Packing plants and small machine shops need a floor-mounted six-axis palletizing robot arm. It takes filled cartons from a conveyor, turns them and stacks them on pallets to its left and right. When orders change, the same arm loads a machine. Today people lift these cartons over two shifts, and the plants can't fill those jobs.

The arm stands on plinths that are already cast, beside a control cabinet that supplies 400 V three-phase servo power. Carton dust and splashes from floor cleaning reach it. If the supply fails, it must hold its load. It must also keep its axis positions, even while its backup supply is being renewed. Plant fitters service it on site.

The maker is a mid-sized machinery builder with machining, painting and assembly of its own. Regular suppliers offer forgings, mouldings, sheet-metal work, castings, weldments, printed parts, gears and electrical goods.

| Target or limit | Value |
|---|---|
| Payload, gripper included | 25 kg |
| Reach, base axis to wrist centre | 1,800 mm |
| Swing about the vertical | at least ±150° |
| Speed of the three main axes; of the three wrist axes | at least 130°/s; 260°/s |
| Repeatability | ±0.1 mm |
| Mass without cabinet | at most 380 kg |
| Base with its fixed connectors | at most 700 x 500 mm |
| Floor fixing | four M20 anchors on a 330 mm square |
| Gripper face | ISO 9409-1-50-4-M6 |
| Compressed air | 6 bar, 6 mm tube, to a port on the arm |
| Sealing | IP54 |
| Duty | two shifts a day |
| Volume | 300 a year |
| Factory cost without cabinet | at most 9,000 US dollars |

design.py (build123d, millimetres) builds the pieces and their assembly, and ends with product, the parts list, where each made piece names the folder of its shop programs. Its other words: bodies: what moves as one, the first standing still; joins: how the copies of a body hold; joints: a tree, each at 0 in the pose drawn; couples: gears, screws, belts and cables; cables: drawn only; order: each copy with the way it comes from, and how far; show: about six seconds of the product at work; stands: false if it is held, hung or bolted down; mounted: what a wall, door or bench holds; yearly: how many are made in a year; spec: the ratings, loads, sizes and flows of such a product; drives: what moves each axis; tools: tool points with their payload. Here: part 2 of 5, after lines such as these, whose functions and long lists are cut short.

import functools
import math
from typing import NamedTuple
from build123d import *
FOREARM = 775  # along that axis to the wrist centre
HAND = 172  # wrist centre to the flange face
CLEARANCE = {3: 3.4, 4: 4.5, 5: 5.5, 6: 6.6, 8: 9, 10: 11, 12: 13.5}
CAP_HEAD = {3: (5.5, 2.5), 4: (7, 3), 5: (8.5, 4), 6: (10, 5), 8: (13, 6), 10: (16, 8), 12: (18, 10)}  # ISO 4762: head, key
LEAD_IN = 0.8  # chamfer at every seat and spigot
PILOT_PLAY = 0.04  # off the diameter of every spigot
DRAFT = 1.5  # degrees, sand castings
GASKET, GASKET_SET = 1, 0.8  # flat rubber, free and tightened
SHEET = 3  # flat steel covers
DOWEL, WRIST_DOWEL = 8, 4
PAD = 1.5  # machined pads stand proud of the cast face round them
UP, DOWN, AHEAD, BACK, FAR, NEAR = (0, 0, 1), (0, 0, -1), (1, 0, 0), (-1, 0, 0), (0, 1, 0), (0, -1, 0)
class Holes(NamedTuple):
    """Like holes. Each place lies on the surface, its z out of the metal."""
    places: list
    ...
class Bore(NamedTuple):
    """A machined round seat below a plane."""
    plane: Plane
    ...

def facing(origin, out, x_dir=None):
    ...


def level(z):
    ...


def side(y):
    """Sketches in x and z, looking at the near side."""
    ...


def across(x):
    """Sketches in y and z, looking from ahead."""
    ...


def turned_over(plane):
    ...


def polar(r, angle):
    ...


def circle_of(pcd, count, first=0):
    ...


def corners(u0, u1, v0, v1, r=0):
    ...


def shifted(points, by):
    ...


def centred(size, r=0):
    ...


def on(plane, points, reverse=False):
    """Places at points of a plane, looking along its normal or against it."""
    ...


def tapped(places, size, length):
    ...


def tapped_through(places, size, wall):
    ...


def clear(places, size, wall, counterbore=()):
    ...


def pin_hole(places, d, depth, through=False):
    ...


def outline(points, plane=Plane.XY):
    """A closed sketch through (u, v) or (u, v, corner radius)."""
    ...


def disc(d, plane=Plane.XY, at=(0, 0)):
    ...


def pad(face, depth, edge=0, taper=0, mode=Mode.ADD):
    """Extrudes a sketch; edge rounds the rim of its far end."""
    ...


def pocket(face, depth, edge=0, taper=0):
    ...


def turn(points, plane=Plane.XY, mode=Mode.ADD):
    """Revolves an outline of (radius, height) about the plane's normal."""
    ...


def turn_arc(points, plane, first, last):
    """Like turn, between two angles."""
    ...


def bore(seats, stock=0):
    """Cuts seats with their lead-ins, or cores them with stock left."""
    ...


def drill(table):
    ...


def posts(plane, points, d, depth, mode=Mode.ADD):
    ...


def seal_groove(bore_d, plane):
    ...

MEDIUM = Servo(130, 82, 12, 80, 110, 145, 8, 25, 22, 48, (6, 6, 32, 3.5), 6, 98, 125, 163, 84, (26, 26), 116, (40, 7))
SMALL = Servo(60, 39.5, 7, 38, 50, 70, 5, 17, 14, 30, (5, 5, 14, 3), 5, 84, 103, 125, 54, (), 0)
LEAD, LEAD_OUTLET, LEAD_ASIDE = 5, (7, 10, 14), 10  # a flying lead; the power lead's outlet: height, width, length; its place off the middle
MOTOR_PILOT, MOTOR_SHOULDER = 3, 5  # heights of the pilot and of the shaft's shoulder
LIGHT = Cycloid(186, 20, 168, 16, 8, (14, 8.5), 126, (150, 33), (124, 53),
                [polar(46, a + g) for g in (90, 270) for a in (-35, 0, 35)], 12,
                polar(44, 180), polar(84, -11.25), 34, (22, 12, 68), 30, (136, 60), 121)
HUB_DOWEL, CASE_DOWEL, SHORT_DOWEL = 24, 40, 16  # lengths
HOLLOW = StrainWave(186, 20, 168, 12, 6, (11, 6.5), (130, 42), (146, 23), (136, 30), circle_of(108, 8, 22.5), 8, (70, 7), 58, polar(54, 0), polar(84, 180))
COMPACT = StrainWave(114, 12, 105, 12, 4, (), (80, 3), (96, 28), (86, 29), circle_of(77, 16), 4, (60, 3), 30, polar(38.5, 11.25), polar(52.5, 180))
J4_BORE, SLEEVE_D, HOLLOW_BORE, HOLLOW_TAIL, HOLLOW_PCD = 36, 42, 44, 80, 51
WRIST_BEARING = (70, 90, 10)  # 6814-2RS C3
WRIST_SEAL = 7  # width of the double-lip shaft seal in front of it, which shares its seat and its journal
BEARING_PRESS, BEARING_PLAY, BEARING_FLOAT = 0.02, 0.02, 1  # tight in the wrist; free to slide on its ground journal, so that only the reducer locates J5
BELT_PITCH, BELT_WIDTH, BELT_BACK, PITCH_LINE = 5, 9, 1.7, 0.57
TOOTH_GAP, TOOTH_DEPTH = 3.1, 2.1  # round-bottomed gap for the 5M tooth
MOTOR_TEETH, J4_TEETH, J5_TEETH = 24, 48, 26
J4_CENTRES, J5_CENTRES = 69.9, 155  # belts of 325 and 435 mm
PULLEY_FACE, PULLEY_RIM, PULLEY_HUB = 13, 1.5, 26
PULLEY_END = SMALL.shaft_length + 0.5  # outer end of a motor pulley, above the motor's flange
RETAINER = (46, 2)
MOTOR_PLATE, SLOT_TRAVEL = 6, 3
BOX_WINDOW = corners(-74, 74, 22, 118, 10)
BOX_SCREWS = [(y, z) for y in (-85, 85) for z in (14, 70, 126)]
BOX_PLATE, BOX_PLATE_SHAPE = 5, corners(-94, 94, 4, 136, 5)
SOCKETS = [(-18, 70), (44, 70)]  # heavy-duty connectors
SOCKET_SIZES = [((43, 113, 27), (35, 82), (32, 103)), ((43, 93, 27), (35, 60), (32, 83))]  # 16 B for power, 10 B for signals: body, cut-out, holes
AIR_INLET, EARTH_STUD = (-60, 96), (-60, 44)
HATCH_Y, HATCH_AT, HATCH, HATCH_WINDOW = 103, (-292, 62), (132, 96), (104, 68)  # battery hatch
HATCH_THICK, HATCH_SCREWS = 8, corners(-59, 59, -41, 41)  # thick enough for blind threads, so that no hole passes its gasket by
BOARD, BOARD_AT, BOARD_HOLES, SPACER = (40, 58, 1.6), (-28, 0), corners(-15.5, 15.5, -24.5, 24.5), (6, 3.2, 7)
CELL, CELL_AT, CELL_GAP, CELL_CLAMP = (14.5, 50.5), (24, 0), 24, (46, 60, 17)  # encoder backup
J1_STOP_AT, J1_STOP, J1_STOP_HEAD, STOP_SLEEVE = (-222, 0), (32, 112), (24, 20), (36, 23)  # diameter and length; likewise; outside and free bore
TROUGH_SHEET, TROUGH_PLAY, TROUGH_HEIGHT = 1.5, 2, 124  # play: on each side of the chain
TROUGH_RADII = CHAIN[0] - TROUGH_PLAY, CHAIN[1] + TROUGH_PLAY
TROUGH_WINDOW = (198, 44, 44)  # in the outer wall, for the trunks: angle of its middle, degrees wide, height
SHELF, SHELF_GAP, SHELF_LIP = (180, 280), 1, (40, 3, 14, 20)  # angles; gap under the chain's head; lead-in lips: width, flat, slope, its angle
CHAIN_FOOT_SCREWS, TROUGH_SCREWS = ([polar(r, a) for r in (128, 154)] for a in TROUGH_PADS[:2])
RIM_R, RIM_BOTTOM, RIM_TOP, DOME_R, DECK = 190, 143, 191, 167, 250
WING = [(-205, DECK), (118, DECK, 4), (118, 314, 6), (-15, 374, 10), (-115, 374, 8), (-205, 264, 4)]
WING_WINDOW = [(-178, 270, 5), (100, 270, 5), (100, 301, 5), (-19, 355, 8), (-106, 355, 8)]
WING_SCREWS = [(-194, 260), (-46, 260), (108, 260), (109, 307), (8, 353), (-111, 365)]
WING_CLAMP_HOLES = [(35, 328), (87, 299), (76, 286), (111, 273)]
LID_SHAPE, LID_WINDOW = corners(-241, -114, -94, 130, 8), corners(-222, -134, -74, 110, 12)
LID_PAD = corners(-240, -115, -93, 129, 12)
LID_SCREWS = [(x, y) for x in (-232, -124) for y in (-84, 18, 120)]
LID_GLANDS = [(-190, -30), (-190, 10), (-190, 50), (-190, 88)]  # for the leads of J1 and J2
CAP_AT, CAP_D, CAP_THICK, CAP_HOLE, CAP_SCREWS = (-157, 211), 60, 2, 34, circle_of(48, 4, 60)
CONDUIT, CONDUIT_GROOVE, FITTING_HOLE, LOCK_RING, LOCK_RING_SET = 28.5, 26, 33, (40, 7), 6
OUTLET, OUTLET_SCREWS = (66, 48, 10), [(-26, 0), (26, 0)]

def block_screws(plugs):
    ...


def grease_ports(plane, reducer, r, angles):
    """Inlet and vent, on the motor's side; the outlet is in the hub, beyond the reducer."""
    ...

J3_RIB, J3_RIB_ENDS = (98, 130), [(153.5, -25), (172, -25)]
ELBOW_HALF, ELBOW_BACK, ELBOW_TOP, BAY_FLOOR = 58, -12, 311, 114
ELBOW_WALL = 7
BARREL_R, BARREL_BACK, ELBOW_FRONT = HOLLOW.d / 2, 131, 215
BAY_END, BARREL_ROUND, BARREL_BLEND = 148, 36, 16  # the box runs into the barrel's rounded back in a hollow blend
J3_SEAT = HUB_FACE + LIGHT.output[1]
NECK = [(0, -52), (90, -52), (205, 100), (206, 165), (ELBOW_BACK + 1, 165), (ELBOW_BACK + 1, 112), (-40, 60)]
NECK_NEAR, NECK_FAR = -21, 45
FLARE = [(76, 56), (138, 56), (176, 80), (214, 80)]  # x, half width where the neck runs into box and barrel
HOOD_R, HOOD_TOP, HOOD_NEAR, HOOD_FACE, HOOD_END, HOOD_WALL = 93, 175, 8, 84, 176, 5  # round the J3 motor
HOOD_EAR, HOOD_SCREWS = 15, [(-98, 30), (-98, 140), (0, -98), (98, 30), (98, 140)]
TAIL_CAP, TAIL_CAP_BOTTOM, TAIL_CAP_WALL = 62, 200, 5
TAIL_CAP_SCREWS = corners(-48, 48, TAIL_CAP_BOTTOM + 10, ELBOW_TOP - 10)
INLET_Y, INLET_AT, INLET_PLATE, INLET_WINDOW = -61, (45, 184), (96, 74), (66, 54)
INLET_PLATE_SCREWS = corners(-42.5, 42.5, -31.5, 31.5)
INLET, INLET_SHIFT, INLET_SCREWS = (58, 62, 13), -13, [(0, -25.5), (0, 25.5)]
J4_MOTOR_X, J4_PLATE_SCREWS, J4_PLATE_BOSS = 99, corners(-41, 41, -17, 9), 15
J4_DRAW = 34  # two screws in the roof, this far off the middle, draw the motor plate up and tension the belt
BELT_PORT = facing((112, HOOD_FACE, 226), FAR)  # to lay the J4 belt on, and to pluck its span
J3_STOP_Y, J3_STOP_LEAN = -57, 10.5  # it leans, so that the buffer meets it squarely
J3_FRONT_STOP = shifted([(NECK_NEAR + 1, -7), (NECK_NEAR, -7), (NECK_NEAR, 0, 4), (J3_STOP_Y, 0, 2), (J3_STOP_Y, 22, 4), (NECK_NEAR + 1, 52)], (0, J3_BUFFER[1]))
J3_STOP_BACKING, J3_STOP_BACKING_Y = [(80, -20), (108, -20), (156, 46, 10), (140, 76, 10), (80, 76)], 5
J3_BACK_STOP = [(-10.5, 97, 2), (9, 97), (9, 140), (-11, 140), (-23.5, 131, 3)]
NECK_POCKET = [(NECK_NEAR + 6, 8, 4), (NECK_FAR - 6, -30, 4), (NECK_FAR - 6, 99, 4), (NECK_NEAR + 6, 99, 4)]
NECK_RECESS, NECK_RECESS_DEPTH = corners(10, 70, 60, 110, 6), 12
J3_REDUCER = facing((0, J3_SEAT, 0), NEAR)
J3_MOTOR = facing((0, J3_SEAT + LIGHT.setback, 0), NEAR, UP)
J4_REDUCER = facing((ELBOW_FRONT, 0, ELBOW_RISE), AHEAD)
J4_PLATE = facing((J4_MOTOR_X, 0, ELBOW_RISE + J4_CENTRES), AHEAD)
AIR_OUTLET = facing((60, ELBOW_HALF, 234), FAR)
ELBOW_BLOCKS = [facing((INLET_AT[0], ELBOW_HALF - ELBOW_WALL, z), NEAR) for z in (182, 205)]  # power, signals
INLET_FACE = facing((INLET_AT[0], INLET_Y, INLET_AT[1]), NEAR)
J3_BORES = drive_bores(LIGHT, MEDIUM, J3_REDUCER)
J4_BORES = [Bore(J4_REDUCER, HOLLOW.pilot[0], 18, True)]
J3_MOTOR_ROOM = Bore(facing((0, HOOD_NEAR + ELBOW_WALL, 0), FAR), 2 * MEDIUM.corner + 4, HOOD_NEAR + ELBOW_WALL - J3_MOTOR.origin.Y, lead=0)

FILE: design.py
ELBOW_HOLES = {
    "J3 case": tapped(on(J3_REDUCER, circle_of(LIGHT.pcd, LIGHT.count)), LIGHT.screw, 16),
    "J3 dowel": pin_hole(on(J3_REDUCER, [LIGHT.case_dowel]), DOWEL, HUB_DOWEL / 2 + 2),
    "J3 motor": tapped(on(J3_MOTOR, circle_of(MEDIUM.pcd, 4, 45), True), MEDIUM.screw, 15.5),
    "J3 grease": grease_ports(J3_REDUCER, LIGHT, HOOD_R, (168.75, 258.75)),
    "J4 case": tapped(on(J4_REDUCER, circle_of(HOLLOW.pcd, HOLLOW.count, 15)), HOLLOW.screw, 14),
    "J4 dowel": pin_hole(on(J4_REDUCER, [HOLLOW.case_dowel]), DOWEL, HUB_DOWEL / 2 + 2),
    "J4 draw": clear(on(level(ELBOW_TOP), [(J4_MOTOR_X + MOTOR_PLATE / 2, way * J4_DRAW) for way in (-1, 1)]), 3, ELBOW_WALL),
    "port": tapped(on(BELT_PORT, CAP_SCREWS), 3, 6),
    "lug": tapped(on(side(-12), [(206, ELBOW_TOP)]), 5, 10),
    "J4 plate": tapped_through(on(J4_PLATE.offset(MOTOR_PLATE), J4_PLATE_SCREWS, True), 5, 12),
    "hood": tapped(on(side(HOOD_FACE), HOOD_SCREWS, True), 5, 10),
    "tail cap": tapped(on(across(ELBOW_BACK), TAIL_CAP_SCREWS, True), 5, 11),
    "block": tapped_through([p for block in ELBOW_BLOCKS for p in on(block, block_screws(4))], 4, ELBOW_WALL),
    "air": tapped_through([AIR_OUTLET.location], 12, ELBOW_WALL),
    "inlet": tapped(on(INLET_FACE, INLET_PLATE_SCREWS), 4, 8.5),
}


def hood_outline(y, inset=0, drop=0):
    r, top = HOOD_R - inset, HOOD_TOP - inset - drop
    with BuildSketch(side(y)) as sketch:
        with BuildLine():
            FilletPolyline((r, 0), (r, top), (-r, top), (-r, 0), radius=max(14 - inset, 6))
            ThreePointArc((-r, 0), (0, -r), (r, 0))
        make_face()
    face = sketch.sketch.face()
    return face if face.normal_at().Y < 0 else -face


def tail_outline(x, inset=0):
    return outline(corners(-ELBOW_HALF + inset, ELBOW_HALF - inset, TAIL_CAP_BOTTOM + inset, ELBOW_TOP - inset, max(11 - inset, 4)), across(x))


def flare_section(x, half):
    """The neck, widening upward in two hollow curves."""
    with BuildSketch(across(x)) as sketch:
        with BuildLine():
            Polyline((NECK_NEAR, 20), (NECK_NEAR, -60), (NECK_FAR, -60), (NECK_FAR, 70))
            Spline((NECK_FAR, 70), (half, 160), tangents=((0, 1), (half - NECK_FAR, 55)))
            Line((half, 160), (-half, 160))
            Spline((-half, 160), (NECK_NEAR, 20), tangents=((half + NECK_NEAR, -80), (0, -1)))
        make_face()
    return sketch.sketch


def bay_outline(x, inset=0):
    y, z0, z1 = ELBOW_HALF - inset, BAY_FLOOR + inset, ELBOW_TOP - inset
    return outline([(-y, z0, 30 - inset), (y, z0, 30 - inset), (y, z1, max(11 - inset, 6)), (-y, z1, max(11 - inset, 6))], across(x))


def elbow_casting(stock=0):
    wall, half, front = ELBOW_WALL, ELBOW_HALF, ELBOW_FRONT + stock
    axis = J4_REDUCER.offset(-ELBOW_FRONT)
    with BuildPart() as elbow:
        # J4 motor box with the cable bay under it, and the barrel ahead
        pad(bay_outline(ELBOW_BACK), BAY_END - ELBOW_BACK, 10)
        turn([(0, BARREL_BACK), (BARREL_R, BARREL_BACK, BARREL_ROUND), (BARREL_R, front), (0, front)], axis)
        fillet(elbow.edges(Select.NEW), BARREL_BLEND)
        if stock:
            pad(tail_outline(ELBOW_BACK), -stock)
        pad(outline([(-50, 250), (50, 250), (42, ELBOW_TOP + 7, 14), (-42, ELBOW_TOP + 7, 14)], across(112)), 40, 8)
        pad(outline([(148, 270), (ELBOW_FRONT - 1, 270), (ELBOW_FRONT - 1, ELBOW_TOP + 8, 4), (186, ELBOW_TOP + 8, 4), (182, ELBOW_TOP - 3), (148, ELBOW_TOP - 3)], side(12)), 24)
        pad(outline(corners(-INLET_PLATE[0] / 2, INLET_PLATE[0] / 2, -INLET_PLATE[1] / 2, INLET_PLATE[1] / 2, 5), INLET_FACE.offset(stock)), -6 - stock)
        # neck down to J3, flaring toward the barrel
        with BuildPart():
            loft([flare_section(*row) for row in FLARE], ruled=True)
            pad(outline(corners(NECK_NEAR, NECK_FAR, -60, 160), across(FLARE[0][0])), -130)
            pad(outline(J3_FRONT_STOP, Plane(Rot(0, J3_STOP_LEAN, 0) * across(J3_RIB[0] - 1).location)), J3_RIB[1] - J3_RIB[0] + 1)
            pad(outline(NECK, side(100)), 200, mode=Mode.INTERSECT)
            pocket(disc(LIGHT.d + 10, side(NECK_NEAR - 0.5)), 50)
        pad(disc(LIGHT.d, side(J3_SEAT - stock)), J3_SEAT - stock - HOOD_NEAR - 1)
        pad(outline(J3_BACK_STOP, side(HOOD_NEAR + 1)), HOOD_NEAR + 1 - J3_STOP_Y)
        with BuildPart(mode=Mode.SUBTRACT):
            pad(outline(NECK_RECESS, side(NECK_NEAR + NECK_RECESS_DEPTH)), NECK_RECESS_DEPTH + 3)
            pocket(disc(LIGHT.d + 4, side(0)), 40)
        pad(disc(CAP_D + 2, BELT_PORT.offset(stock)), half - wall + 1 - HOOD_FACE - stock)
        # room of the J3 motor, with ears for its hood
        pad(hood_outline(HOOD_NEAR), HOOD_NEAR - HOOD_FACE - stock)
        posts(side(HOOD_FACE - 20), HOOD_SCREWS, HOOD_EAR, -20 - stock)
        pocket(hood_outline(HOOD_NEAR + wall, wall), -HOOD_FACE)
        with BuildPart(mode=Mode.SUBTRACT):
            pad(outline(NECK_POCKET, across(90)), 140)
            pocket(outline(J3_STOP_BACKING, side(J3_STOP_BACKING_Y)), J3_STOP_BACKING_Y - NECK_NEAR)
            pocket(disc(LIGHT.d + 6, side(NECK_FAR)), 100)
            pocket(outline(corners(0, HOOD_R + 2, 0, HOOD_TOP), side(NECK_FAR)), 100)
        with BuildPart(mode=Mode.SUBTRACT):
            pad(bay_outline(ELBOW_BACK + wall, wall), 133 - ELBOW_BACK - wall)
            pad(tail_outline(ELBOW_BACK - 5, wall), 15)
            pad(outline(corners(-27, 27, 240, ELBOW_TOP - wall, 10), across(125)), 18)
            turn([(0, 128), (48, 128), (54, 141), (BARREL_R - 12, 164, 10), (BARREL_R - 12, ELBOW_FRONT - 22, 6), (HOLLOW.pilot[0] / 2 + 3, ELBOW_FRONT - 18), (0, ELBOW_FRONT - 18)], axis)
            posts(across(ELBOW_BACK - 6), TAIL_CAP_SCREWS, 14, 26, Mode.SUBTRACT)
            posts(INLET_FACE, INLET_PLATE_SCREWS, 11, -16, Mode.SUBTRACT)
            for way in (-1, 1):
                pocket(outline(corners(way * 32, way * half, -27, 42), J4_PLATE.offset(MOTOR_PLATE + PAD)), 12 - PAD)
            posts(J4_PLATE.offset(MOTOR_PLATE - stock), J4_PLATE_SCREWS, J4_PLATE_BOSS, 4 + stock, Mode.SUBTRACT)
        pocket(outline(corners(-INLET_WINDOW[0] / 2, INLET_WINDOW[0] / 2, -INLET_WINDOW[1] / 2, INLET_WINDOW[1] / 2, 7), INLET_FACE.offset(5)), -20)
        pocket(disc(CAP_HOLE, BELT_PORT.offset(5)), half - wall - HOOD_FACE - 12)
        bore([*J3_BORES, *J4_BORES, J3_MOTOR_ROOM], stock)
    return elbow.part


def make_elbow_housing():
    with BuildPart() as elbow:
        add(elbow_casting())
        seal_groove(MEDIUM.seal, turned_over(J3_MOTOR))
        drill(ELBOW_HOLES.values())
    return elbow.part


HOOD_FLANGE, HOOD_SEAT = 8, (10, 1.5)  # the ears' thickness; the spot face under each screw's head: diameter, depth
HOOD_HOLES = clear(on(side(HOOD_FACE + HOOD_FLANGE), HOOD_SCREWS, True), 5, HOOD_FLANGE, HOOD_SEAT)


def motor_hood_casting(stock=0):
    shoulder = HOOD_END - 20
    with BuildPart() as hood:
        loft([hood_outline(HOOD_FACE, 0), hood_outline(shoulder, 2), hood_outline(HOOD_END, 18)], ruled=True)
        with BuildSketch(side(HOOD_FACE)) as ears, Locations(*HOOD_SCREWS):
            Circle(HOOD_EAR / 2)
        extrude(ears.sketch, -HOOD_FLANGE, taper=3)
        if stock:
            pad(hood.faces().sort_by(Axis.Y)[0], stock)
        loft([hood_outline(HOOD_FACE - 5, HOOD_WALL + 1), hood_outline(shoulder - 2, HOOD_WALL + 3), hood_outline(HOOD_END - HOOD_WALL, 21)], ruled=True, mode=Mode.SUBTRACT)
    return hood.part


def make_motor_hood():
    with BuildPart() as hood:
        add(motor_hood_casting())
        drill([HOOD_HOLES])
    return hood.part


TAIL_CAP_FACE = ELBOW_BACK - GASKET_SET
TAIL_CAP_GRIP, TAIL_CAP_FLUTE = 16, 6.5  # the screws' heads lie in flutes at its corners
TAIL_CAP_HOLES = clear(on(across(TAIL_CAP_FACE - TAIL_CAP), TAIL_CAP_SCREWS, True), 5, TAIL_CAP, (10, TAIL_CAP - TAIL_CAP_GRIP))


def tail_cap_opening():
    y, z0, z1, post = ELBOW_HALF - TAIL_CAP_WALL - 1, TAIL_CAP_BOTTOM + TAIL_CAP_WALL + 1, ELBOW_TOP - TAIL_CAP_WALL - 1, 16
    half = [(y - post, z0, 3), (y - post, z0 + post, 11), (y, z0 + post, 3), (y, z1 - post, 3), (y - post, z1 - post, 11), (y - post, z1, 3)]
    return [*half, *[(-u, v, r) for u, v, r in half[::-1]]]


def tail_cap_casting(stock=0):
    wall, end = TAIL_CAP_WALL, TAIL_CAP_FACE - TAIL_CAP
    with BuildPart() as cap:
        pad(tail_outline(TAIL_CAP_FACE), -TAIL_CAP, 7, 1)
        if stock:
            pad(tail_outline(TAIL_CAP_FACE), stock)
        pocket(outline(tail_cap_opening(), across(TAIL_CAP_FACE + 4)), end + wall - TAIL_CAP_FACE - 4, 2, 1)
        for y, z in TAIL_CAP_SCREWS:
            out = Vector(math.copysign(15, y), math.copysign(15, z - (TAIL_CAP_BOTTOM + ELBOW_TOP) / 2))
            flute = shifted(centred([2 * (15 + TAIL_CAP_FLUTE)] * 2, TAIL_CAP_FLUTE), (y + out.X, z + out.Y))
            pocket(outline(flute, across(end - 1)), TAIL_CAP - TAIL_CAP_GRIP - 0.5, taper=1)
    return cap.part


def make_tail_cap():
    with BuildPart() as cap:
        add(tail_cap_casting())
        drill([TAIL_CAP_HOLES])
    return cap.part


# ---------------------------------------------------------------- forearm
ROOT = ELBOW_FRONT + HOLLOW.output[1]
ROOT_R, ROOT_FLANGE, ROOT_SPIGOT, COLLAR_R, COLLAR_END, FLUTE = 78, 15, 4, 55, 322, 15.5
ROOT_HOLE, ROOT_SEAT, ROOT_WASHER = 10, 1.5, (8.4, 15, 1.6)  # the seats are faced from behind, through coarse clearance holes
TUBE_R, TUBE_END, CHEEK_IN, CHEEK_OUT = 46, 536, 62, 92
TUBE_WALL, CHEEK_FLOOR, CHEEK_WALL = 8, 72, 5.5
FORK = (569, 577, 45, 69.5, 68)  # tail, tail corners and their half height, belly, nose radius
PANEL = (590, 612, 32, 42, 51)  # the covers' raised field, likewise
FORK_SCREWS = [(x, way * z) for x, z in ((581, 37), (750, 62.5)) for way in (1, -1)]
COVER_RIM, COVER_HEIGHT, COVER_WALL = 5, 21, 4
# Each cover is screwed down on four lands, which set the squeeze of its gasket of closed-cell foam
FORK_GASKET, COVER_LAND, COVER_GAP = 1.5, 7, 1  # free thickness; diameter and height of a land
THROAT = [(FOREARM - 111, 90), (FOREARM - 111, -11, 8), (FOREARM - 205, -90), (FOREARM + 90, -90), (FOREARM + 90, 90)]
J5_MOTOR_RISE = 11
J5_MOTOR_X = FOREARM - math.sqrt(J5_CENTRES ** 2 - J5_MOTOR_RISE ** 2)
J5_PLATE_SCREWS = [(50, 25), (50, -32), (-4, -41)]  # clear of the belt
CHEEK_PAD, J5_PLATE_PADS = 116, [corners(38, 60, -40, 33, 4), corners(-14, 6, -49, -30, 4)]
MOTOR_ROOM_PLAY, FLANGE_ROOM, FLANGE_ROOM_DEPTH = 3, centred((66, 63), 9), 13  # cast round the J5 motor; milled for its flange and screws
NECK_ROOM = (75, 37)  # half axes of the cable way where the tube meets the fork
HOSE_BOSS = facing((592, -26, 56), UP)
J5_ZERO_R, J5_ZERO_LUG = 72, (80, 8, 16)  # a pin through a lug on the far cheek finds a hole in the wrist: reach, half width, thickness
FORK_BLOCK = facing((672, CHEEK_FLOOR - PAD, 0), FAR, UP)
LEAD_CLAMP_TURN = 35  # the clamp aims J6's leads along the outside of their loop
LEAD_CLAMP = Plane(facing((703, CHEEK_FLOOR - PAD, 9), FAR, DOWN).location * Rot(0, 0, -LEAD_CLAMP_TURN))
LEAD_CLAMP_SIZE, LEAD_CLAMP_WAYS, LEAD_CLAMP_SCREW = (22, 10, 21), [(-5, 15), (5, 15)], (-17, 0)
TRUNNION_PILOT, TRUNNION_FLANGE, TRUNNION_BORE = 92, 6, 56
TRUNNION_FLOAT = 0.1  # more play at its pilot, so that the bearing lines it up with the reducer

J5_MOTOR = facing((J5_MOTOR_X, -CHEEK_FLOOR, J5_MOTOR_RISE), NEAR, BACK)
J5_PLATE = facing(J5_MOTOR.origin, NEAR)
J5_SEAT = facing((FOREARM, -CHEEK_FLOOR, 0), NEAR)
J5_REDUCER = turned_over(J5_SEAT.offset(COMPACT.flange))
TRUNNION_SEAT = facing((FOREARM, CHEEK_FLOOR, 0), FAR)
CHEEK = CHEEK_FLOOR - CHEEK_IN
FORK_BORES = [Bore(J5_SEAT, COMPACT.boss[0], CHEEK, True), Bore(TRUNNION_SEAT, TRUNNION_PILOT, CHEEK, True)]
FOREARM_HOLES = {
    "root": Holes(on(across(ROOT + ROOT_FLANGE), HOLLOW.bolts), ROOT_HOLE, ROOT_FLANGE, counterbore=(FLUTE, ROOT_SEAT)),
    "root dowel": pin_hole(on(across(ROOT), [HOLLOW.dowel], True), DOWEL, 11),
    "J4 zero": pin_hole(on(across(ROOT + 1), [HOLLOW.case_dowel], True), DOWEL, ROOT_FLANGE - 2, True),  # a pin through it finds the dowel hole of the reducer's case
    "J5 dowel": pin_hole(on(J5_SEAT, [COMPACT.case_dowel]), WRIST_DOWEL, CHEEK, True),
    "J5 zero": pin_hole(on(side(CHEEK_IN + J5_ZERO_LUG[2]), [(FOREARM + J5_ZERO_R, 0)], True), WRIST_DOWEL, J5_ZERO_LUG[2], True),
    "block": tapped_through([*on(FORK_BLOCK, block_screws(4)), *on(LEAD_CLAMP, [LEAD_CLAMP_SCREW])], 4, CHEEK - PAD),
    "hose boss": tapped([HOSE_BOSS.location], 6, 8),
    "J5 case": tapped_through(on(J5_SEAT, circle_of(COMPACT.pcd, COMPACT.count, 15)), COMPACT.screw, CHEEK),
    "J5 plate": tapped_through(on(J5_PLATE, J5_PLATE_SCREWS[:2]), 5, CHEEK),
    "J5 plate foot": tapped(on(J5_PLATE, J5_PLATE_SCREWS[2:]), 5, 10.5),
    "trunnion": tapped_through(on(TRUNNION_SEAT, circle_of(COMPACT.pcd, 6, 0)), 4, CHEEK),
    "near cover": tapped(on(side(-CHEEK_OUT), FORK_SCREWS), 4, 8),
    "far cover": tapped(on(side(CHEEK_OUT), FORK_SCREWS, True), 4, 8),
}


def teardrop(sizes, y, inset=0):
    tail, corner, half, belly, nose = sizes
    tail, corner, half, belly, nose = tail + inset, corner + inset, half - inset, belly - inset, nose - inset
    with BuildSketch(side(y)) as sketch:
        with BuildLine():
            ThreePointArc((FOREARM, -nose), (FOREARM + nose, 0), (FOREARM, nose))
            Spline((FOREARM, nose), (FOREARM - 95, belly), (corner, half), tangents=((-1, 0), (-1, -0.25)))
            ThreePointArc((corner, half), (tail, 0), (corner, -half))
            Spline((corner, -half), (FOREARM - 95, -belly), (FOREARM, -nose), tangents=((1, -0.25), (1, 0)))
        make_face()
    face = sketch.sketch.face()
    return face if face.normal_at().Y < 0 else -face


def cheek_opening(y):
    """The belt and cable room in a cheek, less the bosses of the cover screws."""
    with BuildSketch(side(y)) as sketch:
        add(side(y).to_local_coords(teardrop(FORK, y, CHEEK_WALL)))
        with Locations(*FORK_SCREWS):
            Circle(5.5, mode=Mode.SUBTRACT)
        with Locations(*[(x, math.copysign(abs(z) + 5, z)) for x, z in FORK_SCREWS[:2]], *[(x - 5, z) for x, z in FORK_SCREWS[:2]]):
            Circle(5.5, mode=Mode.SUBTRACT)
    return sketch.sketch.faces().sort_by(SortBy.AREA)[-1]


def forearm_casting(stock=0):
    crown = CHEEK_OUT * math.tan(math.radians(1))
    with BuildPart() as forearm:
        spigot = HOLLOW.recess[0] / 2 - PILOT_PLAY / 2 + stock
        lead = [(spigot, ROOT - ROOT_SPIGOT - stock)] if stock else [(spigot - LEAD_IN, ROOT - ROOT_SPIGOT), (spigot, ROOT - ROOT_SPIGOT + LEAD_IN)]
        turn([(0, ROOT - ROOT_SPIGOT - stock), *lead, (spigot, ROOT - stock), (ROOT_R, ROOT - stock), (ROOT_R, ROOT + ROOT_FLANGE, 3), (COLLAR_R, ROOT + ROOT_FLANGE),
              (COLLAR_R - 3, COLLAR_END, 3), (TUBE_R, COLLAR_END + 2, 2), (TUBE_R, TUBE_END + 4), (0, TUBE_END + 4)], across(0))
        posts(across(ROOT + ROOT_FLANGE), HOLLOW.bolts, FLUTE, 90, Mode.SUBTRACT)
        pad(outline(corners(-CHEEK_OUT, -ROOT_R + 4, -15, 15, 3), across(ROOT + 1)), ROOT_FLANGE - 2)
        with BuildSketch(across(TUBE_END)) as neck:
            Circle(TUBE_R - 0.5)
        with BuildSketch(across(FORK[1] + 6)) as shoulders:
            Ellipse(CHEEK_OUT - 6, TUBE_R - 1)
        loft([neck.sketch, shoulders.sketch])
        loft([teardrop(FORK, -CHEEK_OUT - stock), teardrop(FORK, 0, -crown), teardrop(FORK, CHEEK_OUT + stock)], ruled=True)
        pocket(outline(THROAT, side(CHEEK_IN)), 2 * CHEEK_IN)
        posts(side(-CHEEK_IN - 1), [(J5_MOTOR_X + 24, J5_MOTOR_RISE - 22.5)], 30, -10)
        pad(outline(corners(FOREARM + FORK[4] - 6, FOREARM + J5_ZERO_LUG[0], -J5_ZERO_LUG[1], J5_ZERO_LUG[1], 3), side(CHEEK_IN)), -J5_ZERO_LUG[2])
        pad(disc(22, HOSE_BOSS), -16)
        # cable way, motor room and the rooms in the cheeks
        inside = TUBE_R - TUBE_WALL
        turn([(0, ROOT - 10), (SLEEVE_D / 2 + 3, ROOT - 10), (SLEEVE_D / 2 + 3, ROOT + 8), (inside, ROOT + 30), (inside, TUBE_END + 2), (0, TUBE_END + 2)], across(0), Mode.SUBTRACT)
        with BuildPart(mode=Mode.SUBTRACT):
            with BuildSketch(across(TUBE_END)) as mouth:
                Circle(inside - 0.5)
            with BuildSketch(across(FORK[1] + 6)) as shoulder_room:
                Ellipse(*NECK_ROOM)
            loft([mouth.sketch, shoulder_room.sketch])
            extrude(shoulder_room.sketch, 20)
            pocket(outline(corners(TUBE_END + 4, FOREARM, -CHEEK_OUT, -inside - 1), level(-60)), 120)
        pocket(cheek_opening(PAD - CHEEK_FLOOR), 30)
        pocket(cheek_opening(CHEEK_FLOOR - PAD), -30)
        for seat in (J5_SEAT, TRUNNION_SEAT):
            pad(disc(CHEEK_PAD, seat.offset(stock)), -3 - stock)
        for shape in J5_PLATE_PADS:
            pad(outline(shape, J5_PLATE.offset(stock)), -3 - stock)
        motor = SMALL.square + 2 * MOTOR_ROOM_PLAY
        for room in (centred((motor + SLOT_TRAVEL, motor), 20), corners(-(motor + SLOT_TRAVEL) / 2 - LEAD_OUTLET[0], 0, -19, 12, 4)):
            pocket(outline(room, J5_PLATE.offset(4)), -2 * CHEEK_FLOOR - 8)
        bore(FORK_BORES, stock)
    return forearm.part


def make_forearm():
    with BuildPart() as forearm:
        add(forearm_casting())
        pocket(outline(FLANGE_ROOM, J5_PLATE.offset(1)), -FLANGE_ROOM_DEPTH - 1)
        drill(FOREARM_HOLES.values())
    return forearm.part


COVER_HOLES = clear(on(side(-COVER_HEIGHT), FORK_SCREWS), 4, COVER_HEIGHT + COVER_GAP, (9, COVER_HEIGHT - COVER_RIM))


def fork_cover_casting(stock=0):
    """The joint face lies at y = 0."""
    with BuildPart() as cover:
        loft([teardrop(FORK, stock, -0.03 * stock), teardrop(FORK, -COVER_RIM - 2, 0.5), teardrop(PANEL, -COVER_HEIGHT + 4, -5), teardrop(PANEL, -COVER_HEIGHT)], ruled=True)
        with BuildPart(mode=Mode.SUBTRACT):
            loft([teardrop(FORK, 4, CHEEK_WALL), teardrop(FORK, -COVER_RIM + 2, CHEEK_WALL + 1), teardrop(PANEL, -COVER_HEIGHT + COVER_WALL + 3, -4),
                  teardrop(PANEL, -COVER_HEIGHT + COVER_WALL, 1)], ruled=True)
            for x, z in FORK_SCREWS:
                turn([(0, -5), (6.5, -5), (8, 15), (0, 15)], facing((x, 0, z), NEAR), Mode.SUBTRACT)
        for at in FORK_SCREWS:
            pad(disc(COVER_LAND + 2 * stock, side(stock), at), -COVER_GAP, taper=DRAFT if stock else 0)
    return cover.part


def make_fork_cover():
    with BuildPart() as cover:
        add(fork_cover_casting())
        drill([COVER_HOLES])
    return cover.part


# ---------------------------------------------------------------- wrist
KNUCKLE_R, KNUCKLE_FAR, NOSE_R, COLLAR_D, NOSE_END = 58, 58, 53, 120, 108
KNUCKLE_NEAR = -CHEEK_FLOOR - COMPACT.flange + COMPACT.output[1]
KNUCKLE_WALL, NOSE_BORE, DRIVER_BORE, SPIGOT = 12, 90, 86, 2.5
MOTOR_RING, PORT_BOSS = 13, 15
CHEEK_RELIEF = (59, 86, 48)  # milled in the nose's near side, round the cheek: radii, distance of its floor from y = 0
TOOL_D, TOOL_GRIP = 94, 12
TOOL_RIM, TOOL_PCD, TOOL_RECESS, TOOL_DOWEL = 63, 50, (31.5, 6), 6  # ISO 9409-1-50-4-M6; the rim stands inside the heads of the flange's own screws

J6_MOTOR = facing((NOSE_END, 0, 0), AHEAD)
J6_REDUCER = J6_MOTOR.offset(MOTOR_RING)
TOOL_BACK = J6_REDUCER.offset(COMPACT.output[1])
TOOL_LENGTH = HAND - TOOL_BACK.origin.X
KNUCKLE_FACE = facing((0, KNUCKLE_NEAR, 0), NEAR)
BEARING_FACE = facing((0, KNUCKLE_FAR, 0), FAR)
BEARING_SEAT, BEARING_SHOULDER = WRIST_SEAL + WRIST_BEARING[2], 4
# J6 is zeroed by a pin through a lug on the flange's far side into the dowel hole of the reducer's case, whose dowel leaves a third of it free
RING_DOWEL, J6_ZERO, J6_ZERO_LUG = polar(COMPACT.pcd / 2, 180), polar(COMPACT.pcd / 2, 0), (12, 8)  # the lug's diameter and thickness
# J6's two leads cross J5 in a loop of their own, coiled like a clock spring under the far cover. It has plugs and a clamp at each end: on the forearm,
# and on a bracket that stands on the wrist's floor and reaches out through the trunnion. Of each lead 0.5 m is free,
# and J5's whole travel only winds the coil up and down, between mean radii of 34 and 50 mm
LOOP_RADII, LOOP_Y, LOOP_WAYS = (30, 50), 92, (-6, 6)  # inside and outside; the middle between the two leads, and each one's place

LOOP_FOOT = turned_over(KNUCKLE_FACE.offset(-KNUCKLE_WALL))
LOOP_LEG, LOOP_BRACKET, LOOP_CORNER = -20, (24, 21, 147), 3  # x of the leg's inner face; width, x of the toe, height
LOOP_FOOT_SCREWS = [(14, -6), (14, 6)]
LOOP_FITTING, LOOP_SCREWS, LOOP_BLOCK_WAY, LOOP_BLOCK_GRIP = (24, 16), [(0, -4.5), (0, 4.5)], 23, 17  # clamp and plug block, back to back on the leg
LOOP_CLAMP_WAY = LOOP_RADII[0] + LOOP_LEG - SHEET
LOOP_LEG_SCREWS = [(v, LOOP_Y - LOOP_FOOT.origin.Y) for _, v in LOOP_SCREWS]
LOOP_BLOCK = facing((LOOP_LEG, LOOP_Y, 0), AHEAD)
LOOP_CLAMP = turned_over(LOOP_BLOCK.offset(-SHEET))
LOOP_INSERTS = Holes(on(level(0), LOOP_SCREWS, True), 3, 6.5, 6.5, through=False)
WRIST_BORES = [Bore(BEARING_FACE, WRIST_BEARING[1] - BEARING_PRESS, BEARING_SEAT),
               Bore(BEARING_FACE.offset(-BEARING_SEAT), DRIVER_BORE, KNUCKLE_FAR - KNUCKLE_NEAR - KNUCKLE_WALL - BEARING_SEAT, lead=0)]
NOSE_BORES = [Bore(J6_MOTOR, NOSE_BORE, 8, True)]
WRIST_HOLES = {
    "J5 output": clear(on(KNUCKLE_FACE, COMPACT.bolts), COMPACT.bolt, KNUCKLE_WALL),
    "J6 case": tapped(on(J6_MOTOR, circle_of(COMPACT.pcd, COMPACT.count, 15)), COMPACT.screw, 11.5),
    "J5 dowel": pin_hole(on(turned_over(KNUCKLE_FACE), [COMPACT.dowel], True), WRIST_DOWEL, SHORT_DOWEL / 2 + 1),
    "J5 zero": pin_hole(on(side(NOSE_R + 0.5), [(J5_ZERO_R, 0)], True), WRIST_DOWEL, 7),
    "ring dowel": pin_hole(on(J6_MOTOR, [RING_DOWEL]), WRIST_DOWEL, SHORT_DOWEL / 2 + 1),
    "loop bracket": tapped(on(LOOP_FOOT, LOOP_FOOT_SCREWS), 4, 8.5),
    "test port": tapped_through([Pos(27, 0, KNUCKLE_R - 2)], 6, 17),
}


def wrist_casting(stock=0):
    with BuildPart() as wrist:
        spigot, near = COMPACT.recess[0] / 2 - PILOT_PLAY / 2 + stock, -KNUCKLE_NEAR + stock
        lead = [(spigot, near + SPIGOT)] if stock else [(spigot, near + SPIGOT - LEAD_IN), (spigot - LEAD_IN, near + SPIGOT)]
        turn([(0, -KNUCKLE_FAR), (KNUCKLE_R - 4, -KNUCKLE_FAR), (KNUCKLE_R, -KNUCKLE_FAR + 6, 6), (KNUCKLE_R, -KNUCKLE_NEAR - 6, 6), (KNUCKLE_R - 5, -KNUCKLE_NEAR), (0, -KNUCKLE_NEAR)], side(0))
        turn([(0, near - 3), (spigot, near - 3), *lead, (0, near + SPIGOT)], side(0))
        if stock:
            pad(disc(2 * KNUCKLE_R - 8, BEARING_FACE), stock)
            pad(disc(2 * KNUCKLE_R - 10, KNUCKLE_FACE), stock)
        turn([(0, 10), (NOSE_R, 10), (NOSE_R, 72, 20), (COLLAR_D / 2, 94, 8), (COLLAR_D / 2, NOSE_END + stock), (0, NOSE_END + stock)], across(0))
        pad(disc(PORT_BOSS, Plane(WRIST_HOLES["test port"].places[0]).offset(stock)), -8 - stock, taper=-3)
        roof = -KNUCKLE_FAR + BEARING_SEAT + BEARING_SHOULDER
        turn([(0, roof), (KNUCKLE_R - 8, roof, 6), (KNUCKLE_R - 8, -KNUCKLE_NEAR - KNUCKLE_WALL - 3, 6), (0, -KNUCKLE_NEAR - KNUCKLE_WALL - 3)], side(0), Mode.SUBTRACT)
        turn([(0, 0), (SMALL.corner + 2, 0), (SMALL.corner + 2, 80), (NOSE_BORE / 2 + 1, 94), (NOSE_BORE / 2 + 1, NOSE_END - 8), (0, NOSE_END - 8)], across(0), Mode.SUBTRACT)
        bore([*WRIST_BORES, *NOSE_BORES], stock)
    return wrist.part


def make_wrist_body():
    with BuildPart() as wrist:
        add(wrist_casting())
        turn(corners(*CHEEK_RELIEF, COLLAR_D), side(0), Mode.SUBTRACT)
        drill(WRIST_HOLES.values())
    return wrist.part


# ---------------------------------------------------------------- turned pieces: outlines of (radius, height)
def spigot_end(d, z, way):
    """The chamfered end of a spigot at height z; way is +1 if the spigot points up."""
    r = (d - PILOT_PLAY) / 2
    return [(r, z - way * LEAD_IN), (r - LEAD_IN, z)][::way]


def seat_mouth(d, z, way):
    """The chamfered mouth of a seat at height z; way is +1 if it opens upward."""
    return [(d / 2 + LEAD_IN, z), (d / 2, z - way * LEAD_IN)][::way]


def rim(d, z0, z1, edge=0.5):
    return [(d / 2 - edge, z0), (d / 2, z0 + edge), (d / 2, z1 - edge), (d / 2 - edge, z1)]


def spigot_root(d, z):
    return (d - PILOT_PLAY) / 2, z


RING_SPIGOT, RING_INSIDE = 3, 82
MOTOR_RING_OUTLINE = [(RING_INSIDE / 2, -RING_SPIGOT), *spigot_end(NOSE_BORE, -RING_SPIGOT, -1), spigot_root(NOSE_BORE, 0), *rim(COLLAR_D, 0, MOTOR_RING, 1.5),
                      *seat_mouth(COMPACT.pilot[0], MOTOR_RING, 1), (COMPACT.pilot[0] / 2, MOTOR_RING - 3.5), (SMALL.pilot / 2, MOTOR_RING - 3.5),
                      *seat_mouth(SMALL.pilot, 0, -1), (RING_INSIDE / 2, 0)]
MOTOR_RING_HOLES = [clear(on(level(MOTOR_RING), circle_of(COMPACT.pcd, COMPACT.count, 15)), COMPACT.screw, MOTOR_RING),
                    tapped_through(on(level(0), circle_of(SMALL.pcd, 4, 45), True), SMALL.screw, MOTOR_RING - 3.5),
                    pin_hole(on(level(MOTOR_RING), [RING_DOWEL, J6_ZERO]), WRIST_DOWEL, MOTOR_RING, True)]
TOOL_OUTLINE = [(0, -SPIGOT), *spigot_end(COMPACT.recess[0], -SPIGOT, -1), spigot_root(COMPACT.recess[0], 0), *rim(TOOL_D, 0, TOOL_GRIP, 1), *rim(TOOL_RIM, TOOL_GRIP - 1, TOOL_LENGTH, 1)[1:],
                *seat_mouth(TOOL_RECESS[0], TOOL_LENGTH, 1), (TOOL_RECESS[0] / 2, TOOL_LENGTH - TOOL_RECESS[1]), (0, TOOL_LENGTH - TOOL_RECESS[1])]
TOOL_HOLES = [clear(on(level(TOOL_GRIP), COMPACT.bolts), COMPACT.bolt, TOOL_GRIP),
              tapped(on(level(TOOL_LENGTH), circle_of(TOOL_PCD, 4, 45)), 6, 11),
              pin_hole(on(level(TOOL_LENGTH), [(0, TOOL_PCD / 2)]), TOOL_DOWEL, 9),
              pin_hole(on(level(0), [COMPACT.dowel], True), WRIST_DOWEL, SHORT_DOWEL / 2 + 1),
              pin_hole(on(level(0), [J6_ZERO], True), WRIST_DOWEL, J6_ZERO_LUG[1], True)]
TRUNNION_END = KNUCKLE_FAR - BEARING_SEAT - BEARING_FLOAT - CHEEK_FLOOR
JOURNAL_R, JOURNAL_TAPER = (WRIST_BEARING[0] - BEARING_PLAY) / 2, (1, 2)  # the taper opens the seal's lips: height, length
TRUNNION_OUTLINE = [(TRUNNION_BORE / 2 + 2, TRUNNION_END), (JOURNAL_R - JOURNAL_TAPER[0], TRUNNION_END), (JOURNAL_R, TRUNNION_END + JOURNAL_TAPER[1]), (JOURNAL_R, -CHEEK),
                    *spigot_end(TRUNNION_PILOT - TRUNNION_FLOAT, -CHEEK, -1), spigot_root(TRUNNION_PILOT - TRUNNION_FLOAT, 0), *rim(COMPACT.d, 0, TRUNNION_FLANGE),
                    (TRUNNION_BORE / 2 + 12, TRUNNION_FLANGE), (TRUNNION_BORE / 2, TRUNNION_FLANGE - 12), (TRUNNION_BORE / 2, TRUNNION_END + 2)]
TRUNNION_HOLES = [clear(on(level(TRUNNION_FLANGE), circle_of(COMPACT.pcd, 6)), 4, TRUNNION_FLANGE),
                  tapped_through(on(level(TRUNNION_FLANGE), circle_of(COMPACT.pcd, 2, 90)), 4, TRUNNION_FLANGE)]  # to jack it off its sealant
STOP_SHOULDER = J1_STOP[1] - J1_STOP_HEAD[1]
J1_STOP_OUTLINE = [(0, 0), *rim(J1_STOP[0] - PILOT_PLAY, 0, STOP_SHOULDER, LEAD_IN), *rim(J1_STOP_HEAD[0], STOP_SHOULDER - LEAD_IN, J1_STOP[1], LEAD_IN)[1:], (0, J1_STOP[1])]
J1_STOP_HOLES = [tapped(on(level(J1_STOP[1]), [(0, 0)]), 6, 9)]  # to draw it out
SLEEVE_END_PLAY = 0.2  # under the forearm's spigot, so that the root seats on the reducer's steel and never on the acetal
SLEEVE_LENGTH, SLEEVE_FLANGE = 136, (HOLLOW.recess[0] - 0.1, HOLLOW.recess[1] - ROOT_SPIGOT - SLEEVE_END_PLAY)
SLEEVE_OUTLINE = [(J4_BORE / 2 + 1, -SLEEVE_LENGTH), (SLEEVE_D / 2 - 0.8, -SLEEVE_LENGTH), (SLEEVE_D / 2, -SLEEVE_LENGTH + 0.8), (SLEEVE_D / 2, 0),
                  *rim(SLEEVE_FLANGE[0], 0, SLEEVE_FLANGE[1]), (J4_BORE / 2 + 1, SLEEVE_FLANGE[1]), (J4_BORE / 2, SLEEVE_FLANGE[1] - 1), (J4_BORE / 2, -SLEEVE_LENGTH + 1)]


def tip_d(teeth):
    return teeth * BELT_PITCH / math.pi - 2 * PITCH_LINE


def pulley_outline(teeth, length, hole, hub, flange):
    """The toothed end lies at z = 0; flange and hub lie below it."""
    tip, back = tip_d(teeth) / 2, -PULLEY_FACE - PULLEY_RIM
    tail = [(hub / 2 - 0.5, -length), (hub / 2, -length + 0.5), (hub / 2, back)] if length > -back else []
    return [*seat_mouth(hole, -length, -1), *tail, (flange / 2, back), (flange / 2, -PULLEY_FACE), (tip, -PULLEY_FACE), (tip, -0.5), (tip - 0.5, 0), *seat_mouth(hole, 0, 1)]


J5_PULLEY_LENGTH = PULLEY_END + CHEEK_FLOOR - (CHEEK_FLOOR + COMPACT.flange + COMPACT.pilot[1] + 1)
J4_PULLEY_END = J4_MOTOR_X + PULLEY_END - PULLEY_FACE
J4_PULLEY_GRIP, J4_PULLEY_SEAT = ELBOW_FRONT - HOLLOW_TAIL - J4_PULLEY_END, 3
MOTOR_PULLEY_OUTLINE = pulley_outline(MOTOR_TEETH, PULLEY_END - MOTOR_SHOULDER, SMALL.shaft, PULLEY_HUB, tip_d(MOTOR_TEETH) + 7)
J5_PULLEY_OUTLINE = pulley_outline(J5_TEETH, J5_PULLEY_LENGTH, SMALL.shaft, PULLEY_HUB, RETAINER[0])
J4_PULLEY_OUTLINE = [(HOLLOW_BORE / 2, -J4_PULLEY_GRIP), (HOLLOW.hub / 2, -J4_PULLEY_GRIP),
                     *pulley_outline(J4_TEETH, J4_PULLEY_GRIP + J4_PULLEY_SEAT, HOLLOW.hub, HOLLOW.hub + 8, tip_d(J4_TEETH) + 7)[:-2], (HOLLOW_BORE / 2 + 0.5, 0), (HOLLOW_BORE / 2, -0.5)]
J4_PULLEY_HOLES = [clear(on(level(0), circle_of(HOLLOW_PCD, 6)), 3, J4_PULLEY_GRIP)]
KEYWAY_TOP = SMALL.shaft / 2 + 2.3  # DIN 6885, 5 x 5


def cut_teeth(teeth):
    with BuildSketch() as gaps, PolarLocations(tip_d(teeth) / 2 - TOOTH_DEPTH + 2.5, teeth):
        SlotOverall(5, TOOTH_GAP)
    extrude(gaps.sketch, -PULLEY_FACE, mode=Mode.SUBTRACT)


def cut_keyway(width, top, z0, z1):
    pocket(outline(corners(0, top, -width / 2, width / 2), level(z0)), z1 - z0)


def make_motor_ring():
    with BuildPart() as ring:
        turn(MOTOR_RING_OUTLINE)
        drill(MOTOR_RING_HOLES)
    return ring.part


def zero_lug():
    """The flange's rim, drawn out in two tangents round the zero pin's hole."""
    rim_r, lug_r = TOOL_D / 2, J6_ZERO_LUG[0] / 2
    leave = math.degrees(math.acos((rim_r - lug_r) / J6_ZERO[0]))
    with BuildSketch() as sketch:
        with BuildLine():
            rear = ThreePointArc(polar(rim_r, leave), (-rim_r, 0), polar(rim_r, -leave))
            nose = ThreePointArc(*shifted([polar(lug_r, -leave), (lug_r, 0), polar(lug_r, leave)], J6_ZERO))
            Line(rear @ 1, nose @ 0)
            Line(nose @ 1, rear @ 0)
        make_face()
    return sketch.sketch.face()


def make_tool_flange():
    with BuildPart() as flange:
        turn(TOOL_OUTLINE)
        extrude(zero_lug(), J6_ZERO_LUG[1], dir=UP)
        drill(TOOL_HOLES)
    return flange.part


def make_trunnion():
    with BuildPart() as trunnion:
        turn(TRUNNION_OUTLINE)
        drill(TRUNNION_HOLES)
    return trunnion.part


def make_j1_stop():
    with BuildPart() as stop:
        turn(J1_STOP_OUTLINE)
        drill(J1_STOP_HOLES)
    return stop.part


def make_stop_sleeve():
    """Stretched over the head of the stop."""
    with BuildPart() as sleeve:
        turn(corners(STOP_SLEEVE[1] / 2, STOP_SLEEVE[0] / 2, 0, J1_STOP_HEAD[1]))
    return sleeve.part


def make_cable_sleeve():
    with BuildPart() as sleeve:
        turn(SLEEVE_OUTLINE)
    return sleeve.part


def make_motor_pulley():
    with BuildPart() as pulley:
        turn(MOTOR_PULLEY_OUTLINE)
        cut_teeth(MOTOR_TEETH)
        cut_keyway(SMALL.key[0], KEYWAY_TOP, -PULLEY_END, 1)
    return pulley.part


def make_j5_pulley():
    with BuildPart() as pulley:
        turn(J5_PULLEY_OUTLINE)
        cut_teeth(J5_TEETH)
        cut_keyway(SMALL.key[0], KEYWAY_TOP, -PULLEY_END, 1)
    return pulley.part


def make_j4_pulley():
    with BuildPart() as pulley:
        turn(J4_PULLEY_OUTLINE)
        cut_teeth(J4_TEETH)
        drill(J4_PULLEY_HOLES)
    return pulley.part


# ---------------------------------------------------------------- flat pieces, lying on z = 0
def plate(shape, thickness, holes=(), windows=()):
    extrude(shape, thickness, dir=UP)
    for points, d in holes:
        posts(level(0), points, d, thickness, Mode.SUBTRACT)
    for window in windows:
        extrude(window, thickness, dir=UP, mode=Mode.SUBTRACT)


def slots(points, angle):
    with BuildSketch() as sketch, Locations(*points):
        SlotCenterToCenter(SLOT_TRAVEL, CLEARANCE[5], rotation=angle)
    return sketch.sketch


SOCKET_SCREWS = [p for at, (_, _, holes) in zip(SOCKETS, SOCKET_SIZES) for p in shifted(centred(holes), at)]
CONNECTOR_PLATE_HOLES = [tapped_through(on(level(0), SOCKET_SCREWS, True), 4, BOX_PLATE), tapped_through(on(level(BOX_PLATE), [EARTH_STUD]), 5, BOX_PLATE),
                         tapped_through(on(level(0), [AIR_INLET], True), 12, BOX_PLATE)]
BOARD_SPOTS, BOARD_SEAT = shifted(BOARD_HOLES, BOARD_AT), HATCH_THICK + SPACER[2]
HATCH_HOLES = [clear(on(level(HATCH_THICK), HATCH_SCREWS), 4, HATCH_THICK), tapped(on(level(HATCH_THICK), [*BOARD_SPOTS, CELL_AT]), 3, 4.6)]
INLET_SPOTS = shifted(INLET_SCREWS, (INLET_SHIFT, 0))
INLET_PLATE_HOLES = [tapped_through(on(level(SHEET), spots), 3, SHEET) for spots in (INLET_SPOTS, [(25, -18), (25, 18)])]
WING_COVER_HOLES = [tapped_through(on(level(SHEET), WING_CLAMP_HOLES), 4, SHEET)]
MOTOR_PLATE_HOLES = [tapped_through(on(level(0), circle_of(SMALL.pcd, 4, 45), True), SMALL.screw, MOTOR_PLATE)]
MOTOR_PLATE_BORE = Bore(turned_over(level(0)), SMALL.pilot, MOTOR_PLATE, True, 0.5)
J4_PLATE_SHAPE = [(-48, -30, 4), (48, -30, 4), (48, 18, 4), (39, 18, 2), (38, 30, 1), (-38, 30, 1), (-39, 18, 2), (-48, 18, 4)]
J4_DRAW_HOLES = [tapped([facing((way * J4_DRAW, SMALL.square / 2, MOTOR_PLATE / 2), FAR).location for way in (-1, 1)], 3, 11)]
J5_PLATE_SHAPE = [(-31, -31, 6), (-16, -31, 3), (-14, -49, 4), (6, -49, 4), (8, -31, 3), (36, -31, 3), (40, -39, 4), (59, -39, 5), (59, 31, 4), (-31, 31, 6)]
DUCT_COVER_SHAPE = [(u, max(v, DECK + 1), r[0] if r else 3) for u, v, *r in WING]
GLAND_THREAD = 20


def make_connector_plate():
    with BuildPart() as piece:
        plate(outline(BOX_PLATE_SHAPE), BOX_PLATE, [(BOX_SCREWS, CLEARANCE[6])], [outline(shifted(centred(cutout, 3), at)) for at, (_, cutout, _) in zip(SOCKETS, SOCKET_SIZES)])
        drill(CONNECTOR_PLATE_HOLES)
    return piece.part


def make_connector_gasket():
    with BuildPart() as piece:
        plate(outline(BOX_PLATE_SHAPE), GASKET, [(BOX_SCREWS, CLEARANCE[6])], [outline(BOX_WINDOW)])
    return piece.part


def make_battery_hatch():
    with BuildPart() as piece:
        pad(outline(centred(HATCH, 6)), HATCH_THICK)
        drill(HATCH_HOLES)
    return piece.part


def make_duct_cover():
    with BuildPart() as piece:
        plate(outline(DUCT_COVER_SHAPE), SHEET, [(WING_SCREWS, CLEARANCE[4])])
        drill(WING_COVER_HOLES)
    return piece.part


def make_junction_lid():
    with BuildPart() as piece:
        plate(outline(LID_SHAPE), SHEET, [(LID_SCREWS, CLEARANCE[4]), (LID_GLANDS, GLAND_THREAD + 0.4)])
    return piece.part


def make_blanking_cap():
    with BuildPart() as piece:
        plate(disc(CAP_D), CAP_THICK, [(CAP_SCREWS, CLEARANCE[3])])
    return piece.part


def make_inlet_plate():
    with BuildPart() as piece:
        plate(outline(centred(INLET_PLATE, 5)), SHEET, [(INLET_PLATE_SCREWS, CLEARANCE[4]), ([(INLET_SHIFT, 0)], FITTING_HOLE)])
        drill(INLET_PLATE_HOLES)
    return piece.part


def make_j4_motor_plate():
    with BuildPart() as piece:
        plate(outline(J4_PLATE_SHAPE), MOTOR_PLATE, windows=[slots(J4_PLATE_SCREWS, 90)])
        bore([MOTOR_PLATE_BORE])
        drill([*MOTOR_PLATE_HOLES, *J4_DRAW_HOLES])
    return piece.part


def make_j5_motor_plate():
    with BuildPart() as piece:
        plate(outline(J5_PLATE_SHAPE), MOTOR_PLATE, windows=[slots(J5_PLATE_SCREWS, 0)])
        bore([MOTOR_PLATE_BORE])
        drill(MOTOR_PLATE_HOLES)
    return piece.part


def make_pulley_retainer():
    with BuildPart() as piece:
        plate(disc(RETAINER[0]), RETAINER[1], [([(0, 0)], CLEARANCE[5])])
    return piece.part


def make_fork_gasket():
    with BuildPart() as piece:
        plate(side(0).to_local_coords(teardrop(FORK, 0)), FORK_GASKET, [(FORK_SCREWS, COVER_LAND)], [side(0).to_local_coords(cheek_opening(0))])
    return piece.part


def make_tail_gasket():
    with BuildPart() as piece:
        plate(across(0).to_local_coords(tail_outline(0)), GASKET, [(TAIL_CAP_SCREWS, CLEARANCE[5])], [outline(tail_cap_opening())])
    return piece.part


def make_hatch_gasket():
    with BuildPart() as piece:
        plate(outline(centred(HATCH, 6)), GASKET, [(HATCH_SCREWS, CLEARANCE[4])], [outline(centred(HATCH_WINDOW, 8))])
    return piece.part


def make_duct_gasket():
    with BuildPart() as piece:
        plate(outline(DUCT_COVER_SHAPE), GASKET, [(WING_SCREWS, CLEARANCE[4])], [outline(WING_WINDOW)])
    return piece.part


def make_lid_gasket():
    with BuildPart() as piece:
        plate(outline(LID_PAD), GASKET, [(LID_SCREWS, CLEARANCE[4])], [outline(LID_WINDOW)])
    return piece.part


def make_cap_gasket():
    with BuildPart() as piece:
        plate(disc(CAP_D), GASKET, [(CAP_SCREWS, CLEARANCE[3])], [disc(CAP_HOLE)])
    return piece.part


def make_inlet_gasket():
    with BuildPart() as piece:
        plate(outline(centred(INLET_PLATE, 5)), GASKET, [(INLET_PLATE_SCREWS, CLEARANCE[4])], [outline(centred(INLET_WINDOW, 7))])
    return piece.part


def make_hood_gasket():
    with BuildPart() as piece:
        posts(level(0), HOOD_SCREWS, HOOD_EAR, GASKET)
        plate(side(0).to_local_coords(hood_outline(0)), GASKET, [(HOOD_SCREWS, CLEARANCE[5])], [side(0).to_local_coords(hood_outline(0, ELBOW_WALL))])
    return piece.part


# ---------------------------------------------------------------- bent and rolled pieces
def make_trough_floor():
    inner, outer = TROUGH_RADII
    with BuildPart() as piece:
        plate(disc(2 * (outer + TROUGH_SHEET)), TROUGH_SHEET, [([(0, 0)], 2 * (inner - TROUGH_SHEET)), ([*CHAIN_FOOT_SCREWS, *TROUGH_SCREWS], CLEARANCE[4])])
    return piece.part


def make_inner_trough_wall():
    with BuildPart() as piece:
        turn(corners(TROUGH_RADII[0] - TROUGH_SHEET, TROUGH_RADII[0], 0, TROUGH_HEIGHT))
    return piece.part


def make_outer_trough_wall():
    """Its seam and its window lie on +x."""
    r, (_, wide, high) = TROUGH_RADII[1], TROUGH_WINDOW
    with BuildPart() as piece:
        turn(corners(r, r + TROUGH_SHEET, 0, TROUGH_HEIGHT))
        with BuildPart(mode=Mode.SUBTRACT):
            turn_arc(corners(r - 1, r + TROUGH_SHEET + 1, -1, high), Plane.XY, -wide / 2, wide / 2)
    return piece.part


def shelf_ends():
    """Places at the shelf's two ends: x looks away from it."""
    return [Rot(0, 0, angle) * Pos(sum(TROUGH_RADII) / 2, 0) * Rot(0, 0, 90 * way) for way, angle in zip((-1, 1), SHELF)]


def make_trough_shelf():
    width, flat, slope, angle = SHELF_LIP
    sheet, (run, drop) = TROUGH_SHEET, polar(slope, angle)
    back, lift = polar(sheet, 90 - angle)
    with BuildPart(mode=Mode.PRIVATE) as lip:
        pad(outline([(-1, 0), (flat, 0, sheet), (flat + run, -drop), (flat + run + back, lift - drop), (flat + sheet * math.tan(math.radians(angle / 2)), sheet, 2 * sheet), (-1, sheet)],
                    side(width / 2)), width)
    with BuildPart() as piece:
        turn_arc(corners(*TROUGH_RADII, 0, sheet), Plane.XY, *SHELF)
        with Locations(*shelf_ends()):
            add(lip.part)
    return piece.part


def make_loop_bracket():
    """Its foot lies on z = 0, with the J5 axis at the origin."""
    width, toe, height = LOOP_BRACKET
    heel = LOOP_LEG - SHEET
    with BuildPart() as piece:
        pad(outline([(heel, 0, 2 * SHEET), (toe, 0), (toe, SHEET), (LOOP_LEG, SHEET, SHEET), (LOOP_LEG, height), (heel, height)], side(width / 2)), width)
        ends = [*piece.edges().filter_by(Axis.Z).group_by(Axis.X)[-1], *piece.edges().filter_by(Axis.X).group_by(Axis.Z)[-1]]
        fillet(ends, LOOP_CORNER)
        drill([clear(on(level(SHEET), LOOP_FOOT_SCREWS), 4, SHEET), clear(on(across(LOOP_LEG), LOOP_LEG_SCREWS), 3, SHEET)])
    return piece.part


# ---------------------------------------------------------------- milled pieces
OUTLET_SHAPE = centred(OUTLET, 20)
OUTLET_HOLES = [clear(on(level(OUTLET[2]), OUTLET_SCREWS), 4, OUTLET[2], (8, 4))]
INLET_SHAPE = shifted([(0, -INLET[1] / 2, 4), (INLET[0], -INLET[1] / 2, 29), (INLET[0], INLET[1] / 2, 29), (0, INLET[1] / 2, 4)], (-24, 0))
INLET_HOLES = [clear(on(level(INLET[2]), INLET_SCREWS), 3, INLET[2], (6.5, 4))]
FITTING_EDGE, LOCK_RING_SEAT = 2, Bore(turned_over(level(0)), LOCK_RING[0], LOCK_RING_SET, lead=0.5)
CELL_CLAMP_HOLES = [clear(on(level(0), [(0, 0)], True), 3, CELL_CLAMP[2])]
CELL_ROOM = CELL[0] + 0.3
CELL_POCKET, CELL_NOTCH = centred((CELL_ROOM, CELL[1] + 1.5), 1.5), corners(-3, 3, CELL[1] / 2 - 4, CELL_CLAMP[1] / 2 + 5, 2)


def conduit_bore(height):
    return Bore(level(height), CONDUIT + 0.5, height, True, 1.5)


def cable_fitting(shape, height, holes):
    with BuildPart() as fitting:
        pad(outline(shape), height)
        chamfer(fitting.edges().group_by(Axis.Z)[-1], FITTING_EDGE)
        bore([conduit_bore(height), LOCK_RING_SEAT])
        drill(holes)
    return fitting.part


def make_turret_fitting():
    return cable_fitting(OUTLET_SHAPE, OUTLET[2], OUTLET_HOLES)


def make_elbow_fitting():
    return cable_fitting(INLET_SHAPE, INLET[2], INLET_HOLES)


def make_cell_clamp():
    """Its two pockets open toward z = 0 and shut the cells in against the hatch; the leads leave by the notches."""
    with BuildPart() as clamp:
        pad(outline(centred(CELL_CLAMP, 3)), CELL_CLAMP[2])
        for way in (-1, 1):
            pocket(outline(shifted(CELL_POCKET, (way * CELL_GAP / 2, 0))), CELL_ROOM)
            pocket(outline(shifted(CELL_NOTCH, (way * CELL_GAP / 2, 0))), CELL_CLAMP[2])
        drill(CELL_CLAMP_HOLES)
    return clamp.part


def make_battery_board():
    with BuildPart() as board:
        plate(outline(centred(BOARD)), BOARD[2], [(BOARD_HOLES, 3.2)])
    return board.part


# ---------------------------------------------------------------- bought pieces
def motor_section(motor, z):
    with BuildSketch(level(z)) as sketch:
        Circle(motor.pcd / 2 - CAP_HEAD[motor.screw][0] / 2 - motor.square / 35)
        RectangleRounded(motor.square, motor.flat, motor.square / 45)
        RectangleRounded(motor.flat, motor.square, motor.square / 45)
    return sketch.sketch
